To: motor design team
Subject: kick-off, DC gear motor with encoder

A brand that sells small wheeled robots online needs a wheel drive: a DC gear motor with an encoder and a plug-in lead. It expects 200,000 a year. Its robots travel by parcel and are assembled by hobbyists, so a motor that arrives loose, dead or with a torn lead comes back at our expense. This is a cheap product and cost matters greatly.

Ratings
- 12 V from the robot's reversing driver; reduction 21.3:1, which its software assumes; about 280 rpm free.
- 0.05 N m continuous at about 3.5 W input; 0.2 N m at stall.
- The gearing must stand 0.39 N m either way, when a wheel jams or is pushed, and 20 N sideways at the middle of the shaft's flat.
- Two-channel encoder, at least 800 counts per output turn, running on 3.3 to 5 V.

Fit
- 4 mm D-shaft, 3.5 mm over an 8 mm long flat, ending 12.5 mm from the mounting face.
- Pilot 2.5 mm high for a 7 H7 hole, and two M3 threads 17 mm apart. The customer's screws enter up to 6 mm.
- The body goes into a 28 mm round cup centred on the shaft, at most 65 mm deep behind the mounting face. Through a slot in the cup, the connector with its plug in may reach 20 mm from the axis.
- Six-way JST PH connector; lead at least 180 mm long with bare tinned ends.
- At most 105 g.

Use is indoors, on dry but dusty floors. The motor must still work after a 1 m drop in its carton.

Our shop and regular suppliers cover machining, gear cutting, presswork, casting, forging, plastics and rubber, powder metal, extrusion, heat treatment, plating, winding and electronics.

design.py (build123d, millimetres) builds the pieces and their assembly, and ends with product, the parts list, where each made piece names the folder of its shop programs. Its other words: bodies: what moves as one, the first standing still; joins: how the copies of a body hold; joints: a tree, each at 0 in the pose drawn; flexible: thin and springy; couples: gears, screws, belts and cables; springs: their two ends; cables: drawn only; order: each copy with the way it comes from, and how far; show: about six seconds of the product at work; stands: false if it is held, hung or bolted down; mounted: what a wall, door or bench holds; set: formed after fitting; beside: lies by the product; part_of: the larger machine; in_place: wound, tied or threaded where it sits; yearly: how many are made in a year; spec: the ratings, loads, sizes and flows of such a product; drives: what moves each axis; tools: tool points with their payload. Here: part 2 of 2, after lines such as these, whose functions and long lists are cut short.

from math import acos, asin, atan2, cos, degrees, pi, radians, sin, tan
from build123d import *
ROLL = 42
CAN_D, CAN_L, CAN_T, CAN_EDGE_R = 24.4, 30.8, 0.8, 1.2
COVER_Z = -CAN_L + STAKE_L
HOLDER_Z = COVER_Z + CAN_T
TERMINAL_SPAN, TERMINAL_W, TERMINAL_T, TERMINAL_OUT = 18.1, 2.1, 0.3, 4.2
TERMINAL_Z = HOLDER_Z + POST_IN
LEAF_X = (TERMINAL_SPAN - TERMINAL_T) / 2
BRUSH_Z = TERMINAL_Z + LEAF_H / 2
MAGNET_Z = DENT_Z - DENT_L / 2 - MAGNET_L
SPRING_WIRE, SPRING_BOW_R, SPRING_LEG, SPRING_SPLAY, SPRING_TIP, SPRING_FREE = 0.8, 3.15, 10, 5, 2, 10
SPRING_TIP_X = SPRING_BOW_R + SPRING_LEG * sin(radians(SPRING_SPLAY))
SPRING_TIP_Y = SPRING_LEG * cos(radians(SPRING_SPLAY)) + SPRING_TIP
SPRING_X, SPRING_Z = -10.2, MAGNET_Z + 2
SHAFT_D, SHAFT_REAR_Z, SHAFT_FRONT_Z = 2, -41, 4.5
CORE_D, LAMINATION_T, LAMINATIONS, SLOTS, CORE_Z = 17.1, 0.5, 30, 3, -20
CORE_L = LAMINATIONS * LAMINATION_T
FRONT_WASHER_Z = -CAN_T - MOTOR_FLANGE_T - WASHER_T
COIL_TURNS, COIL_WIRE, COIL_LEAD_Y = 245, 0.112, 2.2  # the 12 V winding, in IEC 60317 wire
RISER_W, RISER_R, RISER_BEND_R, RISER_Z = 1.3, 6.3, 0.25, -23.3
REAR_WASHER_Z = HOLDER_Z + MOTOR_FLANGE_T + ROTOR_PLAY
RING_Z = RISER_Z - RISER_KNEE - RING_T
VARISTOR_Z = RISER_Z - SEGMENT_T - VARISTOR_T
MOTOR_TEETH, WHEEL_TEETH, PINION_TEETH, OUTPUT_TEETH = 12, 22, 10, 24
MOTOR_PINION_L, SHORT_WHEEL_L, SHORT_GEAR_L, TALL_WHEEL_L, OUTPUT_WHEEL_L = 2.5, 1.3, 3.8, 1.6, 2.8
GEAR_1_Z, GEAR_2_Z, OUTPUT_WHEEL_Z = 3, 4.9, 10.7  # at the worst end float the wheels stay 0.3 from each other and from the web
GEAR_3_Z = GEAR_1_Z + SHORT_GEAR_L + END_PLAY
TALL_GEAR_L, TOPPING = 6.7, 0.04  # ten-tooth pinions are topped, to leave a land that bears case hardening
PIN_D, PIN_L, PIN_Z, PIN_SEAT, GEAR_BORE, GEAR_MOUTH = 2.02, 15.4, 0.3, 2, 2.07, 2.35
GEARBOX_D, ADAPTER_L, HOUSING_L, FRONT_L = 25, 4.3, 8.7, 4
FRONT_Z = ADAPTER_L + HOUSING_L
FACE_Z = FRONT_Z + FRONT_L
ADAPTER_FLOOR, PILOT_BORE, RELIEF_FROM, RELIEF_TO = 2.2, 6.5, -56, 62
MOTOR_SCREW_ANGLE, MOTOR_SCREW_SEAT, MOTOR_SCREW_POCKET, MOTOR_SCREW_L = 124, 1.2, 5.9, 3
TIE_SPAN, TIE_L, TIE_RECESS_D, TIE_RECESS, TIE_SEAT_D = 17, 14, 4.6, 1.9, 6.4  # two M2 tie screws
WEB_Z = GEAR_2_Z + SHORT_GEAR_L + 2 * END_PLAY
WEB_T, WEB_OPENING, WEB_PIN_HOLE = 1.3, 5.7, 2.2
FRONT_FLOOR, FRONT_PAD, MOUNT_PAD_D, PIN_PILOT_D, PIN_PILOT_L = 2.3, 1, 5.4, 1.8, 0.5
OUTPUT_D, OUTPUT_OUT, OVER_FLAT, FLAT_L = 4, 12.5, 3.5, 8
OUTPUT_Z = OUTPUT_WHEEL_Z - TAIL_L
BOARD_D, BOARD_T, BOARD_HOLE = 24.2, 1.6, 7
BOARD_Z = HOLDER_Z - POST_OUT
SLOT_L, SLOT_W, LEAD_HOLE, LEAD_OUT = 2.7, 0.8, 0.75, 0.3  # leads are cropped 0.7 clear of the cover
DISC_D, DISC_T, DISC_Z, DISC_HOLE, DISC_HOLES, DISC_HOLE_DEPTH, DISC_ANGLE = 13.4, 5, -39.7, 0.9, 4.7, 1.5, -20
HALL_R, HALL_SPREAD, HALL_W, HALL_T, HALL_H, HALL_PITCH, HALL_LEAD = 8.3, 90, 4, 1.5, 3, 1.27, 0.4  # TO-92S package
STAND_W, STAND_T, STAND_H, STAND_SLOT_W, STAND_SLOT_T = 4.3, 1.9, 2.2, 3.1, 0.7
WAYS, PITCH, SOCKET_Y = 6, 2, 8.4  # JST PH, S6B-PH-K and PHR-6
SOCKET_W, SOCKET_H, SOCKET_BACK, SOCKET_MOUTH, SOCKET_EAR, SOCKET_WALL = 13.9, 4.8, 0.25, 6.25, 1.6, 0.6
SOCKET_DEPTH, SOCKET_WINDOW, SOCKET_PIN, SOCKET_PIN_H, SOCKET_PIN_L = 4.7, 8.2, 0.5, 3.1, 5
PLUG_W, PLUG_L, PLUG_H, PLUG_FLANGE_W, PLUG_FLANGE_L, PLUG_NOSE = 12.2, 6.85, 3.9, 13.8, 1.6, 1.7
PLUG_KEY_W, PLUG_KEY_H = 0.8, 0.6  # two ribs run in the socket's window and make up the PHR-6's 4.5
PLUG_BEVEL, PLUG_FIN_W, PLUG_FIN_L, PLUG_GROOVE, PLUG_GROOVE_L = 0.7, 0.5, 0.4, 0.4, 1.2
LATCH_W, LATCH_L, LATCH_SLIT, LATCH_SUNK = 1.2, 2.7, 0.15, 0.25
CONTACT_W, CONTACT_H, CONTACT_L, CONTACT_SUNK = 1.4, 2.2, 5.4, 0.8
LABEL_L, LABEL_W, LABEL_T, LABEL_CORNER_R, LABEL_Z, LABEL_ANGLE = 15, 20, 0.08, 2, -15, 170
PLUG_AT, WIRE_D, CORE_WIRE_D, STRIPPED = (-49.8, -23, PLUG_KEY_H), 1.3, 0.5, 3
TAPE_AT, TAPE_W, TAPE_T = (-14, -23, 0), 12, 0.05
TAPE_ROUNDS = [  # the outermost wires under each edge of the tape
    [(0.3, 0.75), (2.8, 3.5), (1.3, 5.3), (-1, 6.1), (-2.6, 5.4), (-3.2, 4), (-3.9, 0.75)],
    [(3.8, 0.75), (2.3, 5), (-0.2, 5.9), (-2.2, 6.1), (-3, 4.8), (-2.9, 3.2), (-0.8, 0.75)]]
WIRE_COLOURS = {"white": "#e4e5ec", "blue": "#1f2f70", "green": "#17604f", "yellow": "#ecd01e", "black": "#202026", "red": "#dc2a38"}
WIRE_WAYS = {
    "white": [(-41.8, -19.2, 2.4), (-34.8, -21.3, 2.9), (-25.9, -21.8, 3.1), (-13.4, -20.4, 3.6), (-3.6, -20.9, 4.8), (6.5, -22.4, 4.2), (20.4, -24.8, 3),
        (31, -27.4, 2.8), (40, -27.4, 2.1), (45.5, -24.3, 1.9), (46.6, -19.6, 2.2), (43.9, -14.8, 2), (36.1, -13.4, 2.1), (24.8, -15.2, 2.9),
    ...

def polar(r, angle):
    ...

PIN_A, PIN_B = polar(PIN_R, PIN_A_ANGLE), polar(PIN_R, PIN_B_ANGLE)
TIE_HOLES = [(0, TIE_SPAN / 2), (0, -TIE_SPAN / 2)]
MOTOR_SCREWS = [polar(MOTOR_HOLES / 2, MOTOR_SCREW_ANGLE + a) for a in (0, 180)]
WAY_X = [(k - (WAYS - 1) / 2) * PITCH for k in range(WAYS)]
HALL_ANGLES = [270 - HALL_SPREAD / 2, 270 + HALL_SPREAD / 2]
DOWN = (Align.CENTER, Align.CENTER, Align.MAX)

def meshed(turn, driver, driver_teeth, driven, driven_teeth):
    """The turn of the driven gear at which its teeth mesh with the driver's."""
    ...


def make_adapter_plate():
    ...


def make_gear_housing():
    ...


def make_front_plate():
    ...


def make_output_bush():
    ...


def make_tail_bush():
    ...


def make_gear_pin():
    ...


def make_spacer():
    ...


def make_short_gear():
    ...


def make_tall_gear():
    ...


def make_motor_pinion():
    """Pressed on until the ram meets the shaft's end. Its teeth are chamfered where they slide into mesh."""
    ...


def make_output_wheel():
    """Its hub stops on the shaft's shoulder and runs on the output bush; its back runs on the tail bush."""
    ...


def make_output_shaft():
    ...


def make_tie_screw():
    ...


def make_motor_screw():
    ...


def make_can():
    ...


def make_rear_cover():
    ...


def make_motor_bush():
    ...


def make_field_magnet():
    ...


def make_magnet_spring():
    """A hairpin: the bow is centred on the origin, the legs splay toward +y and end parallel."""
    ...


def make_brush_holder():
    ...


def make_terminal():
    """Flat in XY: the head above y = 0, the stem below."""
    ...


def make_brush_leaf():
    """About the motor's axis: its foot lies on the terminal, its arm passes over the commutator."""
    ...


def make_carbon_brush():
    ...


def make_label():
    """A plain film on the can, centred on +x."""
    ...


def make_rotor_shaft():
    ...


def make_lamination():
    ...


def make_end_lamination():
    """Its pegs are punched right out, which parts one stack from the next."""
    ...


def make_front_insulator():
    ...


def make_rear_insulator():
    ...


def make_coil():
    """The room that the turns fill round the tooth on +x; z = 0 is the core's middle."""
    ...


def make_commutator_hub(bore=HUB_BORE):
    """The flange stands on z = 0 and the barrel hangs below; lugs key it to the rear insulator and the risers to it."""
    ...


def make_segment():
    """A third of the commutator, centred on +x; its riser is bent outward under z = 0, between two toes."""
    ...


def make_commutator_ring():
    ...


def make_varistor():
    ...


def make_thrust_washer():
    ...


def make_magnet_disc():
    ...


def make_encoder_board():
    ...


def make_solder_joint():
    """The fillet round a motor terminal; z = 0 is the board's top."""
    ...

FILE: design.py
def make_hall_sensor():
    """TO-92S, its sensing face toward -x; z = 0 is the board's top."""
    with BuildPart() as sensor:
        with BuildSketch(Plane.XY.offset(STAND_H)) as body:
            Rectangle(HALL_T, HALL_W)
            chamfer(body.vertices().group_by(Axis.X)[0], HALL_T / 3)
        extrude(amount=HALL_H)
        with BuildSketch(Plane.XY.offset(STAND_H)):
            with GridLocations(0, HALL_PITCH, 1, 3):
                Rectangle(HALL_LEAD, HALL_LEAD)
        extrude(amount=-(STAND_H + BOARD_T + LEAD_OUT))
    return sensor.part


def make_sensor_stand():
    with BuildPart() as stand:
        with BuildSketch():
            RectangleRounded(STAND_T, STAND_W, 0.3)
            RectangleRounded(STAND_SLOT_T, STAND_SLOT_W, 0.1, mode=Mode.SUBTRACT)
        extrude(amount=STAND_H)
    return stand.part


def make_socket():
    """The pins' row lies on the x axis, the mouth toward +y; z = 0 is the board's top."""
    ahead, behind = (Align.CENTER, Align.MIN, Align.MIN), (Align.CENTER, Align.MAX, Align.MIN)
    with BuildPart() as socket:
        with Locations((0, SOCKET_BACK)):
            Box(SOCKET_W, SOCKET_MOUTH - SOCKET_BACK, SOCKET_H, align=ahead)
            with GridLocations(SOCKET_W - SOCKET_WALL, 0, 2, 1):
                Box(SOCKET_WALL, SOCKET_EAR, SOCKET_H, align=behind)
        with Locations((0, SOCKET_MOUTH, SOCKET_WALL / 2)):
            Box(PLUG_W + 0.3, SOCKET_DEPTH, PLUG_H + 0.1, align=behind, mode=Mode.SUBTRACT)
            Box(SOCKET_WINDOW, SOCKET_DEPTH - 0.4, SOCKET_H, align=behind, mode=Mode.SUBTRACT)
        with Locations((0, SOCKET_MOUTH, SOCKET_H / 2)):
            Box(SOCKET_W, 2, 1, align=behind, mode=Mode.SUBTRACT)  # slots that let the side walls give
        with Locations((0, SOCKET_MOUTH - SOCKET_DEPTH, SOCKET_WALL / 2)):
            with GridLocations(PITCH, 0, WAYS - 1, 1):
                Box(0.3, 1, 0.3, align=ahead)
        with Locations(*[(x, 0, SOCKET_PIN_H) for x in WAY_X]):
            Box(SOCKET_PIN, SOCKET_DEPTH, SOCKET_PIN, mode=Mode.SUBTRACT)
    return socket.part


def make_socket_pin():
    with BuildPart() as pin:
        with Locations((0, 0, SOCKET_PIN_H + SOCKET_PIN / 2)):
            Box(SOCKET_PIN, SOCKET_PIN, SOCKET_PIN_H + SOCKET_PIN / 2 + BOARD_T + LEAD_OUT, align=DOWN)
            Box(SOCKET_PIN, SOCKET_PIN_L, SOCKET_PIN, align=(Align.CENTER, Align.MIN, Align.MAX))
        chamfer(pin.faces().sort_by(Axis.Y)[-1].edges(), 0.12)
    return pin.part


def make_plug():
    """The wires leave the face y = 0 toward -y; the latch side is up."""
    ahead = (Align.CENTER, Align.MIN, Align.MIN)
    window = CONTACT_SUNK + CONTACT_L - 1.2
    with BuildPart() as plug:
        with BuildSketch() as outline:
            Rectangle(PLUG_W, PLUG_L, align=(Align.CENTER, Align.MIN))
            Rectangle(PLUG_FLANGE_W, PLUG_FLANGE_L, align=(Align.CENTER, Align.MIN))
            fillet(outline.vertices(), 0.35)
        extrude(amount=PLUG_H)
        with BuildSketch(Plane.YZ):
            with Locations((PLUG_L, 0)):
                Rectangle(PLUG_NOSE, PLUG_NOSE, rotation=45)
            Polygon((0, PLUG_H), (0, PLUG_H - PLUG_BEVEL / 2), (PLUG_BEVEL, PLUG_H), align=None)
        extrude(amount=PLUG_W, both=True, mode=Mode.SUBTRACT)
        # Between the ways, fins part the wires, and grooves in the nose take the socket's ribs
        with GridLocations(PITCH, 0, WAYS - 1, 1):
            Box(PLUG_FIN_W, PLUG_FIN_L, PLUG_H - PLUG_BEVEL, align=(Align.CENTER, Align.MAX, Align.MIN))
            with Locations((0, PLUG_L, PLUG_H)):
                Box(PLUG_GROOVE, PLUG_GROOVE_L, PLUG_GROOVE, align=(Align.CENTER, Align.MAX, Align.MAX), mode=Mode.SUBTRACT)
        with GridLocations(SOCKET_WINDOW - PLUG_KEY_W - 0.2, 0, 2, 1):
            Box(PLUG_KEY_W, PLUG_L - PLUG_NOSE, PLUG_KEY_H, align=(Align.CENTER, Align.MIN, Align.MAX))
        with Locations(*[(x, 0, (PLUG_H - CONTACT_H) / 2) for x in WAY_X]):
            Box(CONTACT_W, CONTACT_SUNK + CONTACT_L, CONTACT_H, align=ahead, mode=Mode.SUBTRACT)
        with Locations(*[(x, PLUG_L, (PLUG_H - CONTACT_H) / 2) for x in WAY_X]):
            Box(SOCKET_PIN + 0.2, PLUG_L / 2, SOCKET_PIN + 0.3, align=(Align.CENTER, Align.MAX, Align.MIN), mode=Mode.SUBTRACT)
        # Each contact's window, the slits beside its latch, and the slot ahead of it
        with BuildSketch(Plane.XY.offset(PLUG_H)):
            with Locations(*[(x, window) for x in WAY_X]):
                Rectangle(LATCH_W, 1)
                Rectangle(SOCKET_PIN + 0.1, PLUG_L - window, align=(Align.CENTER, Align.MIN))
                with GridLocations(LATCH_W - LATCH_SLIT, 0, 2, 1):
                    Rectangle(LATCH_SLIT, LATCH_L, align=(Align.CENTER, Align.MAX))
        extrude(amount=SOCKET_PIN_H - SOCKET_PIN - PLUG_H, mode=Mode.SUBTRACT)
        # Each latch is thinned toward its root
        with BuildSketch(*[Plane.YZ.offset(x) for x in WAY_X]):
            Polygon((window, PLUG_H), (window - LATCH_L, PLUG_H), (window - LATCH_L, PLUG_H - LATCH_SUNK), align=None)
        extrude(amount=LATCH_W / 2, both=True, mode=Mode.SUBTRACT)
    return plug.part


def make_plug_contact():
    """A fork, crimped on its wire at y = 0."""
    with BuildPart() as contact:
        Box(CONTACT_W, CONTACT_L, CONTACT_H, align=(Align.CENTER, Align.MIN, Align.MIN))
        with Locations((0, CONTACT_L, CONTACT_H)):
            Box(SOCKET_PIN - 0.1, CONTACT_L / 2, CONTACT_H, align=(Align.CENTER, Align.MAX, Align.MAX), mode=Mode.SUBTRACT)
    return contact.part


def make_tape():
    """Holds the folded lead where it crosses itself."""
    with BuildPart() as tape:
        for r, mode in ((WIRE_D / 2 + 2 * TAPE_T, Mode.ADD), (WIRE_D / 2 + TAPE_T, Mode.SUBTRACT)):
            for x, wires in zip((0, TAPE_W), TAPE_ROUNDS):
                with BuildSketch(Plane.YZ.offset(x)):
                    Polygon(*wires, align=None)
                    offset(amount=r)
            loft(ruled=True, mode=mode)
    return tape.part


# ---------------------------------------------------------------- places

AXIS_H = GEARBOX_D / 2
MOTOR = Location(Plane((0, 0, AXIS_H), x_dir=(0, *polar(1, ROLL)), z_dir=(1, 0, 0)))
GEARBOX = MOTOR * Rot(0, 0, -MOTOR_SCREW_ANGLE)
BOARD = MOTOR * Pos(0, 0, BOARD_Z) * Rot(0, 180, 0)
BOARD_TOP = BOARD * Pos(0, 0, BOARD_T)
PLUG = Pos(PLUG_AT) * Rot(0, 0, 90)
FLIP = Rot(180, 0, 0)
SIDES = [Rot(0, 0, a) for a in (0, 180)]
TEETH = [Rot(0, 0, k * 360 / SLOTS) for k in range(SLOTS)]
HALLS = [BOARD_TOP * Rot(0, 0, a) * Pos(HALL_R, 0) for a in HALL_ANGLES]
SPRING = MOTOR * Location(Plane((SPRING_X, 0, SPRING_Z + SPRING_BOW_R), x_dir=(0, 1, 0), z_dir=(1, 0, 0)))
GEAR_1_TURN = meshed(0, (0, 0), MOTOR_TEETH, PIN_A, WHEEL_TEETH)
GEAR_2_TURN = meshed(GEAR_1_TURN, PIN_A, PINION_TEETH, PIN_B, WHEEL_TEETH)
GEAR_3_TURN = meshed(GEAR_2_TURN, PIN_B, PINION_TEETH, PIN_A, WHEEL_TEETH)
OUTPUT_TURN = meshed(GEAR_3_TURN, PIN_A, PINION_TEETH, (0, 0), OUTPUT_TEETH)

if __name__ == "__main__":
    gear_pin, short_gear, tie_screw, motor_screw = make_gear_pin(), make_short_gear(), make_tie_screw(), make_motor_screw()
    motor_bush, field_magnet, terminal, brush_leaf = make_motor_bush(), make_field_magnet(), make_terminal(), make_brush_leaf()
    carbon_brush, lamination, coil, segment = make_carbon_brush(), make_lamination(), make_coil(), make_segment()
    thrust_washer, solder_joint, hall_sensor = make_thrust_washer(), make_solder_joint(), make_hall_sensor()
    sensor_stand, socket_pin, plug_contact = make_sensor_stand(), make_socket_pin(), make_plug_contact()
    assembly = Compound(children=[
        MOTOR * make_can(),  # Can-1
        MOTOR * Pos(0, 0, -CAN_T) * motor_bush,  # Motor bush-1
        MOTOR * Pos(0, 0, HOLDER_Z) * FLIP * motor_bush,  # Motor bush-2
        *[MOTOR * side * Rot(0, 0, 90) * Pos(0, 0, MAGNET_Z) * field_magnet for side in SIDES],  # Field magnet
        SPRING * make_magnet_spring(),  # Magnet spring-1
        MOTOR * Pos(0, 0, HOLDER_Z) * make_brush_holder(),  # Brush holder-1
        *[MOTOR * side * Pos(LEAF_X, 0, TERMINAL_Z) * Plane.YZ.location * terminal for side in SIDES],  # Terminal
        *[MOTOR * side * Pos(0, 0, BRUSH_Z) * brush_leaf for side in SIDES],  # Brush leaf
        *[MOTOR * side * Pos(0, 0, BRUSH_Z) * carbon_brush for side in SIDES],  # Carbon brush
        MOTOR * Pos(0, 0, COVER_Z) * make_rear_cover(),  # Rear cover-1
        MOTOR * Rot(0, 0, LABEL_ANGLE) * Pos(0, 0, LABEL_Z) * make_label(),  # Label-1
        MOTOR * Pos(0, 0, SHAFT_REAR_Z) * make_rotor_shaft(),  # Rotor shaft-1
        *[MOTOR * Pos(0, 0, CORE_Z + k * LAMINATION_T) * lamination for k in range(LAMINATIONS - 1)],  # Lamination
        MOTOR * Pos(0, 0, CORE_Z + CORE_L - LAMINATION_T) * make_end_lamination(),  # End lamination-1
        MOTOR * Pos(0, 0, CORE_Z + CORE_L) * make_front_insulator(),  # Front insulator-1
        MOTOR * Pos(0, 0, CORE_Z) * FLIP * make_rear_insulator(),  # Rear insulator-1
        *[MOTOR * tooth * Pos(0, 0, CORE_Z + CORE_L / 2) * coil for tooth in TEETH],  # Coil
        MOTOR * Pos(0, 0, RISER_Z) * make_commutator_hub(),  # Commutator hub-1
        *[MOTOR * tooth * Rot(0, 0, 180 / SLOTS) * Pos(0, 0, RISER_Z) * segment for tooth in TEETH],  # Segment
        MOTOR * Pos(0, 0, RING_Z) * make_commutator_ring(),  # Commutator ring-1
        MOTOR * Pos(0, 0, VARISTOR_Z) * make_varistor(),  # Varistor-1
        *[MOTOR * Pos(0, 0, z) * thrust_washer for z in (FRONT_WASHER_Z, REAR_WASHER_Z)],  # Thrust washer
        GEARBOX * Pos(0, 0, SHAFT_FRONT_Z - MOTOR_PINION_L) * make_motor_pinion(),  # Motor pinion-1
        GEARBOX * make_adapter_plate(),  # Adapter plate-1
        *[GEARBOX * Pos(x, y, MOTOR_SCREW_SEAT) * motor_screw for x, y in MOTOR_SCREWS],  # Motor screw
        GEARBOX * Pos(0, 0, ADAPTER_L) * make_gear_housing(),  # Gear housing-1
        GEARBOX * Pos(0, 0, WEB_Z + WEB_T) * FLIP * make_tail_bush(),  # Tail bush-1
        GEARBOX * Pos(0, 0, FRONT_Z) * make_front_plate(),  # Front plate-1
        GEARBOX * Pos(0, 0, FACE_Z - FRONT_FLOOR) * make_output_bush(),  # Output bush-1
        *[GEARBOX * Pos(x, y, PIN_Z) * gear_pin for x, y in (PIN_A, PIN_B)],  # Gear pin
        GEARBOX * Pos(*PIN_B, ADAPTER_FLOOR) * make_spacer(),  # Spacer-1
        GEARBOX * Pos(*PIN_A, GEAR_1_Z) * Rot(0, 0, GEAR_1_TURN) * short_gear,  # Short gear-1
        GEARBOX * Pos(*PIN_B, GEAR_2_Z) * Rot(0, 0, GEAR_2_TURN) * short_gear,  # Short gear-2
        GEARBOX * Pos(*PIN_A, GEAR_3_Z) * Rot(0, 0, GEAR_3_TURN) * make_tall_gear(),  # Tall gear-1
        GEARBOX * Pos(0, 0, OUTPUT_WHEEL_Z) * Rot(0, 0, OUTPUT_TURN) * make_output_wheel(),  # Output wheel-1
        MOTOR * Pos(0, 0, OUTPUT_Z) * Rot(0, 0, 90 - ROLL) * make_output_shaft(),  # Output shaft-1
        *[GEARBOX * Pos(x, y, FACE_Z - TIE_RECESS) * tie_screw for x, y in TIE_HOLES],  # Tie screw
        BOARD * make_encoder_board(),  # Encoder board-1
        *[BOARD_TOP * side * Pos(-TERMINAL_SPAN / 2, 0) * solder_joint for side in SIDES],  # Solder joint
        *[place * sensor_stand for place in HALLS],  # Sensor stand
        *[place * hall_sensor for place in HALLS],  # Hall sensor
        BOARD_TOP * Pos(0, SOCKET_Y) * make_socket(),  # Socket-1
        *[BOARD_TOP * Pos(x, SOCKET_Y) * socket_pin for x in WAY_X],  # Socket pin
        MOTOR * Pos(0, 0, DISC_Z) * Rot(0, 0, DISC_ANGLE) * make_magnet_disc(),  # Magnet disc-1
        PLUG * make_plug(),  # Plug-1
        *[PLUG * Pos(x, CONTACT_SUNK, (PLUG_H - CONTACT_H) / 2) * plug_contact for x in WAY_X],  # Plug contact
        Pos(TAPE_AT) * make_tape(),  # Tape-1
    ])


# ---------------------------------------------------------------- product

def point(place, *xyz):
    return [round(v, 3) for v in (place * Pos(*xyz)).position]


def way(place, *xyz):
    return [round(v, 3) for v in (place * Pos(*xyz)).position - place.position]


def copies(name, count):
    return [f"{name}-{k + 1}" for k in range(count)]


def lead_wire(colour, x):
    """One wire from its contact along its way, and its tinned end."""
    spots = [Vector(point(PLUG, x, CONTACT_SUNK, PLUG_H / 2)), Vector(point(PLUG, x, -0.1, PLUG_H / 2)), *map(Vector, WIRE_WAYS[colour])]
    ways = [(spots[min(k + 1, len(spots) - 1)] - spots[max(k - 1, 0)]).normalized() for k in range(len(spots))]
    through = [["frame", list(p), list(w)] for p, w in zip(spots, ways)]
    tip = ["frame", list(spots[-1] + ways[-1] * STRIPPED), list(ways[-1])]
    return [{"d": WIRE_D, "finish": f"{WIRE_COLOURS[colour]} plastic", "through": through}, {"d": CORE_WIRE_D, "finish": "tin", "through": [through[-1], tip]}]


def put(names, side, travel):
    return {"put": [names] if isinstance(names, str) else names, "from": side, "travel": travel}


FRONT, REAR = [1, 0, 0], [-1, 0, 0]
RATIO = WHEEL_TEETH ** 3 * OUTPUT_TEETH / (MOTOR_TEETH * PINION_TEETH ** 3)
MOTOR_RPM = 6000
STACK, COILS, SEGMENTS = [*copies("Lamination", LAMINATIONS - 1), "End lamination-1"], copies("Coil", SLOTS), copies("Segment", SLOTS)
SOCKET_PINS, CONTACTS = copies("Socket pin", WAYS), copies("Plug contact", WAYS)
SOCKET_NAME, PLUG_NAME = "JST PH socket S6B-PH-K, 6 pins, 2 A", "JST PH plug PHR-6 with crimp contacts, 2 A"
GEAR_STEEL = "case-hardening steel 16MnCr5"

product = {
    "name": "25 mm DC gear motor with Hall encoder",
    "yearly": 200000,
    "part_of": "wheel drive of a small robot",
    "stands": False,
    "mounted": ["Front plate-1"],
    "beside": ["Plug-1", *CONTACTS, "Tape-1"],
    "pieces": {
        "Front plate": {"folder": "front_plate", "material": "zinc", "finish": "zinc"},
        "Gear housing": {"folder": "gear_housing", "material": "zinc", "finish": "zinc"},
        "Adapter plate": {"folder": "adapter_plate", "material": "zinc", "finish": "zinc"},
        "Output bush": {"folder": "output_bush", "material": "sintered bronze", "finish": "bronze"},
        "Tail bush": {"folder": "tail_bush", "material": "sintered bronze", "finish": "bronze"},
        "Gear pin": {"folder": "gear_pin", "material": "bearing steel 100Cr6", "finish": "steel"},
        "Spacer": {"folder": "spacer", "material": "brass C360", "finish": "brass"},
        "Motor pinion": {"folder": "motor_pinion", "material": "alloy steel 42CrMo4", "finish": "blackened steel"},
        "Short gear": {"folder": "short_gear", "material": GEAR_STEEL, "finish": "blackened steel"},
        "Tall gear": {"folder": "tall_gear", "material": GEAR_STEEL, "finish": "blackened steel"},
        "Output wheel": {"folder": "output_wheel", "material": GEAR_STEEL, "finish": "blackened steel"},
        "Output shaft": {"folder": "output_shaft", "material": "stainless steel 420", "finish": "stainless steel"},
        "Tie screw": {"bought": f"ISO7045 M2x{TIE_L}"},
        "Motor screw": {"bought": f"ISO7045 M3x{MOTOR_SCREW_L}"},
        "Can": {"folder": "can", "material": "steel DC01", "finish": "zinc steel", "set": True},  # lanced and dented while empty; its rim is staked over the rear cover
        "Rear cover": {"folder": "rear_cover", "material": "steel DC01", "finish": "zinc steel"},
        "Motor bush": {"folder": "motor_bush", "material": "sintered bronze", "finish": "bronze"},
        "Field magnet": {"bought": "ferrite arc magnet Y30, 22.8 x 17.8 x 19", "material": "ferrite", "finish": "dark grey plastic", "grams": 5.5},
        "Magnet spring": {"folder": "magnet_spring", "material": "spring steel", "finish": "steel", "flexible": True},
        "Brush holder": {"folder": "brush_holder", "material": "PPS-GF40", "finish": "grey plastic"},  # melts at 280 C; the terminals are soldered at 250
        "Terminal": {"folder": "terminal", "material": "brass C260", "finish": "tin"},
        "Brush leaf": {"folder": "brush_leaf", "material": "phosphor bronze", "finish": "bronze", "flexible": True},
        "Carbon brush": {"bought": "copper-graphite brush 1.6 x 2 x 3", "material": "graphite", "finish": "dark grey plastic", "grams": 0.03},
        "Label": {"bought": "self-adhesive polyester label 20 x 15", "material": "PET", "finish": "#d4d5d8 plastic", "grams": 0.03},
        "Rotor shaft": {"folder": "rotor_shaft", "material": "stainless steel 420", "finish": "stainless steel"},
        "Lamination": {"folder": "lamination", "material": "electrical steel M400-50A", "finish": "steel"},
        "End lamination": {"folder": "end_lamination", "material": "electrical steel M400-50A", "finish": "steel"},
        "Front insulator": {"folder": "front_insulator", "material": "PA6", "finish": "white plastic"},
        "Rear insulator": {"folder": "rear_insulator", "material": "PA6", "finish": "white plastic"},
        "Coil": {"bought": f"enamelled copper wire {COIL_WIRE}, {COIL_TURNS} turns, 18 ohm, 12 V", "material": "copper", "finish": "copper", "grams": 0.95},
        "Commutator hub": {"folder": "commutator_hub", "material": "PPS-GF40", "finish": "#d8cfb4 plastic"},  # bears the soldering of the risers
        "Segment": {"folder": "segment", "material": "copper", "finish": "copper"},
        "Commutator ring": {"folder": "commutator_ring", "material": "phenolic laminate", "finish": "#a5482f plastic"},
        "Varistor": {"bought": "ring varistor 9.4 x 6.6 x 0.8, three electrodes, 18 V", "material": "ceramic", "finish": "grey plastic", "grams": 0.15},
        "Thrust washer": {"folder": "thrust_washer", "material": "PET", "finish": "black plastic"},
        "Encoder board": {"folder": "encoder_board", "material": "FR4", "finish": "#b3262c plastic"},
        "Solder joint": {"bought": "solder Sn99Cu1", "material": "tin", "finish": "tin", "grams": 0.05},
        "Hall sensor": {"bought": "Hall latch SS460S, TO-92S, 3 to 24 V 8 mA", "finish": "black plastic", "grams": 0.1},
        "Sensor stand": {"folder": "sensor_stand", "material": "PA6", "finish": "black plastic"},
        "Magnet disc": {"bought": "bonded ferrite encoder magnet 13.4 x 5, 22 poles", "material": "ferrite", "finish": "#303236 plastic", "grams": 2.6},
        "Socket": {"bought": SOCKET_NAME, "material": "PA6", "finish": "white plastic", "grams": 0.25},
        "Socket pin": {"bought": SOCKET_NAME, "material": "brass", "finish": "tin", "grams": 0.02},
        "Plug": {"bought": PLUG_NAME, "material": "PA6", "finish": "white plastic", "grams": 0.25},
        "Plug contact": {"bought": PLUG_NAME, "material": "phosphor bronze", "finish": "tin", "grams": 0.04},
        "Tape": {"bought": "clear adhesive tape 12 mm", "material": "PP", "finish": "clear", "grams": 0.02},
    },
    "bodies": {
        "frame": ["Front plate-1"],
        "output": ["Output shaft-1", "Output wheel-1"],
        "gear 3": ["Tall gear-1"],
        "gear 2": ["Short gear-2"],
        "gear 1": ["Short gear-1"],
        "rotor": ["Rotor shaft-1", *STACK, "Front insulator-1", "Rear insulator-1", *COILS, "Commutator hub-1", *SEGMENTS, "Commutator ring-1",
                  "Varistor-1", "Motor pinion-1", "Magnet disc-1",
                  *copies("Thrust washer", 2)],  # the washers ride loose on the shaft
    },
    "joins": [
        ["Output bush-1", "Front plate-1", "press"], ["Tail bush-1", "Gear housing-1", "press"], ["Output wheel-1", "Output shaft-1", "press"],
        *[[pin, "Front plate-1", "press"] for pin in copies("Gear pin", 2)],
        ["Motor bush-1", "Can-1", "press"], ["Motor bush-2", "Rear cover-1", "press"], ["Can-1", "Rear cover-1", "stake"], ["Label-1", "Can-1", "glue"],
        *[join for k in (1, 2) for join in (
            [f"Field magnet-{k}", "Can-1", "magnet"],  # also wedged against a lance by the spring, between dents and holder
            [f"Terminal-{k}", "Brush holder-1", "press"],  # its head and the soldered board lock it on the post
            [f"Brush leaf-{k}", f"Terminal-{k}", "weld"],  # one laser spot, which stays whole when the board is soldered on
            [f"Brush leaf-{k}", f"Carbon brush-{k}", "clamp"],  # between the leaf's sprung jaws; the leaf bears on its shoulders
            [f"Solder joint-{k}", "Encoder board-1", "solder"], [f"Solder joint-{k}", f"Terminal-{k}", "solder"], [f"Hall sensor-{k}", "Encoder board-1", "solder"])],
        *[[name, "Rotor shaft-1", "press"] for name in (*STACK, "Front insulator-1", "Rear insulator-1", "Commutator hub-1", "Motor pinion-1")],
        ["Magnet disc-1", "Rotor shaft-1", "glue"],  # a slip fit with retaining compound, since bonded ferrite bears no press fit; it holds 0.08 N m
        *[[coil, "Front insulator-1", "tie"] for coil in COILS],  # wound over both insulators and varnished
        # The ring grips the three segments together, round the hub's barrel, and no one of them all round
        *[["Commutator ring-1", name, "press"] for name in SEGMENTS],
        *[[name, "Commutator hub-1", "glue"] for name in SEGMENTS],  # heat-cured epoxy under the whole length
        *[[COILS[(k + step) % SLOTS], name, "solder"] for k, name in enumerate(SEGMENTS) for step in (0, 1)],
        *[["Varistor-1", name, "solder"] for name in SEGMENTS],
        *[[pin, "Encoder board-1", "solder"] for pin in SOCKET_PINS],
        ["Commutator ring-1", "Commutator hub-1", "glue"],  # the same epoxy
        *[join for k in (1, 2) for join in ([f"Motor screw-{k}", "Can-1", "glue"], [f"Tie screw-{k}", "Adapter plate-1", "glue"])],  # thread locker, medium strength
    ],
    "joints": [
        {"name": name, "type": "hinge", "on": "frame", "moves": name, "at": point(GEARBOX, *at), "axis": FRONT}
        for name, at in (("output", (0, 0, FACE_Z)), ("gear 3", (*PIN_A, GEAR_3_Z + TALL_GEAR_L / 2)), ("gear 2", (*PIN_B, GEAR_2_Z + SHORT_GEAR_L / 2)),
                         ("gear 1", (*PIN_A, GEAR_1_Z + SHORT_GEAR_L / 2)), ("rotor", (0, 0, 0)))
    ],
    "springs": [{"copy": "Magnet spring-1", "from": ["frame", point(SPRING, -SPRING_TIP_X, SPRING_TIP_Y, 0)], "to": ["frame", point(SPRING, SPRING_TIP_X, SPRING_TIP_Y, 0)]}],

    "couples": [
        {"follows": "gear 3", "drive": "output", "ratio": -OUTPUT_TEETH / PINION_TEETH, "between": ["Tall gear-1", "Output wheel-1"]},
        {"follows": "gear 2", "drive": "gear 3", "ratio": -WHEEL_TEETH / PINION_TEETH, "between": ["Short gear-2", "Tall gear-1"]},
        {"follows": "gear 1", "drive": "gear 2", "ratio": -WHEEL_TEETH / PINION_TEETH, "between": ["Short gear-1", "Short gear-2"]},
        {"follows": "rotor", "drive": "gear 1", "ratio": -WHEEL_TEETH / MOTOR_TEETH, "between": ["Motor pinion-1", "Short gear-1"]},
    ],
    # 14 mN m at stall x 21.3 x 0.67 efficiency gives 0.2 N m; a quarter of that for good
    "drives": [{"joint": "output", "by": ["Field magnet-1", "Coil-1"], "rated": 0.05, "peak": 0.2, "speed": round(6 * MOTOR_RPM / RATIO), "brake": False}],
    "tools": [{"on": "Output shaft-1", "at": point(MOTOR, 0, 0, FACE_Z + OUTPUT_OUT - FLAT_L / 2), "payload_kg": 0.1}],
    # Motor rail: 12 V from the host's H-bridge, 0.06 A free, 1 A stalled; red (pin 6) and white (pin 1), board, terminals, leaves, brushes, coils.
    # Each brush runs on the segments, and each coil lies between two risers, in delta.
    # Channel A on yellow (pin 4) and B on green (pin 3) go to the host's counter. Fuse and stop circuit are the host's.
    "cables": [
        *[cable for colour, x in zip(WIRE_WAYS, reversed(WAY_X)) for cable in lead_wire(colour, x)],
    ],
    "order": [
        # Each segment's toes hold it in the hub's groove until the ring is on
        {"group": "commutator", "steps": [{"put": ["Commutator hub-1"]}, *[put(name, REAR, 8) for name in SEGMENTS], put("Commutator ring-1", REAR, 8)]},
        # The die stacks the core as it blanks, and the shaft goes in with one stroke
        {"group": "core", "steps": [{"put": STACK[-1:]}, *[put(name, REAR, 1) for name in STACK[-2::-1]]]},
        # The varistor follows the winding, from the brush side. The track is then skimmed true on the shaft's journals
        {"group": "armature", "steps": [
            {"put": ["Rotor shaft-1"]}, put("@core", FRONT, 28), put("Front insulator-1", FRONT, 12), put("Rear insulator-1", REAR, 24), put("@commutator", REAR, 22),
            *[{"put": [name], "in_place": "wound"} for name in COILS], put("Varistor-1", REAR, 19), put("Thrust washer-1", FRONT, 8), put("Thrust washer-2", REAR, 14)]},
        *[{"group": f"brush {k}", "steps": [
            {"put": [f"Terminal-{k}"]}, put(f"Brush leaf-{k}", way(MOTOR * side, -1, 0, 0), 5), put(f"Carbon brush-{k}", way(MOTOR * side, 0, -1, 0), 3)]}
          for k, side in zip((1, 2), SIDES)],
        {"group": "brush cap", "steps": [{"put": ["Brush holder-1"]}, put("@brush 1", FRONT, 14), put("@brush 2", FRONT, 14)]},
        {"group": "cover", "steps": [{"put": ["Rear cover-1"]}, put("Motor bush-2", FRONT, 5)]},
        {"group": "encoder", "steps": [
            {"put": ["Encoder board-1"]}, put(["Socket-1", *SOCKET_PINS], REAR, 5), put(copies("Sensor stand", 2), REAR, 6), put(copies("Hall sensor", 2), REAR, 8)]},
        {"group": "motor", "steps": [
            {"put": ["Can-1"]}, put("Motor bush-1", REAR, 35), put(copies("Field magnet", 2), REAR, 30), put("Magnet spring-1", REAR, 30),
            put("@armature", REAR, 38), put("@brush cap", REAR, 19), put("@cover", REAR, 14),
            put("Motor pinion-1", FRONT, 5),  # with the shaft's rear end on an anvil
            put("@encoder", REAR, 12), {"put": copies("Solder joint", 2), "in_place": "poured"},  # fed as wire under an iron
            put("Magnet disc-1", REAR, 10), put("Adapter plate-1", FRONT, 7), put(copies("Motor screw", 2), FRONT, 9)]},
        {"group": "output", "steps": [{"put": ["Output shaft-1"]}, put("Output wheel-1", REAR, 8)]},
        {"group": "housing", "steps": [{"put": ["Gear housing-1"]}, put("Tail bush-1", FRONT, 7)]},
        # The front plate lies in a nest, pins up, and stays there: all else comes from above, and the tie screws come up through the nest
        {"put": ["Front plate-1"]}, put("Output bush-1", REAR, 10), put(copies("Gear pin", 2), REAR, 6), put("@output", REAR, 32),
        put("@housing", REAR, 15), put("Tall gear-1", REAR, 15), put("Short gear-2", REAR, 10), put("Short gear-1", REAR, 8), put("Spacer-1", REAR, 6),
        put("@motor", REAR, 8),  # running slowly, so that its pinion finds the mesh
        put(copies("Tie screw", 2), FRONT, 30),
        put("Label-1", way(MOTOR, *polar(1, LABEL_ANGLE), 0), 8), put(["Plug-1", *CONTACTS], [0, 0, 1], 10), {"put": ["Tape-1"], "in_place": "wound"},
    ],
    "show": [{"move": {"output": 360}, "seconds": 3, "steady": True}, {"move": {"output": 90}, "seconds": 1.5}, {"move": {"output": 180}, "seconds": 1},
             {"move": {"output": 0}, "seconds": 1}],
    "spec": {
        "grams": 92,
        "volts": 12, "watts": 3.5,
        "mates": [["Front plate-1", "M3"]],
        "loads": [{"joint": "output", "newton_metres": 0.39}, {"on": "Output shaft-1", "newtons": 20, "way": [0, 0, -1], "at": point(MOTOR, 0, 0, FACE_Z + OUTPUT_OUT - FLAT_L / 2)}],
    },
}
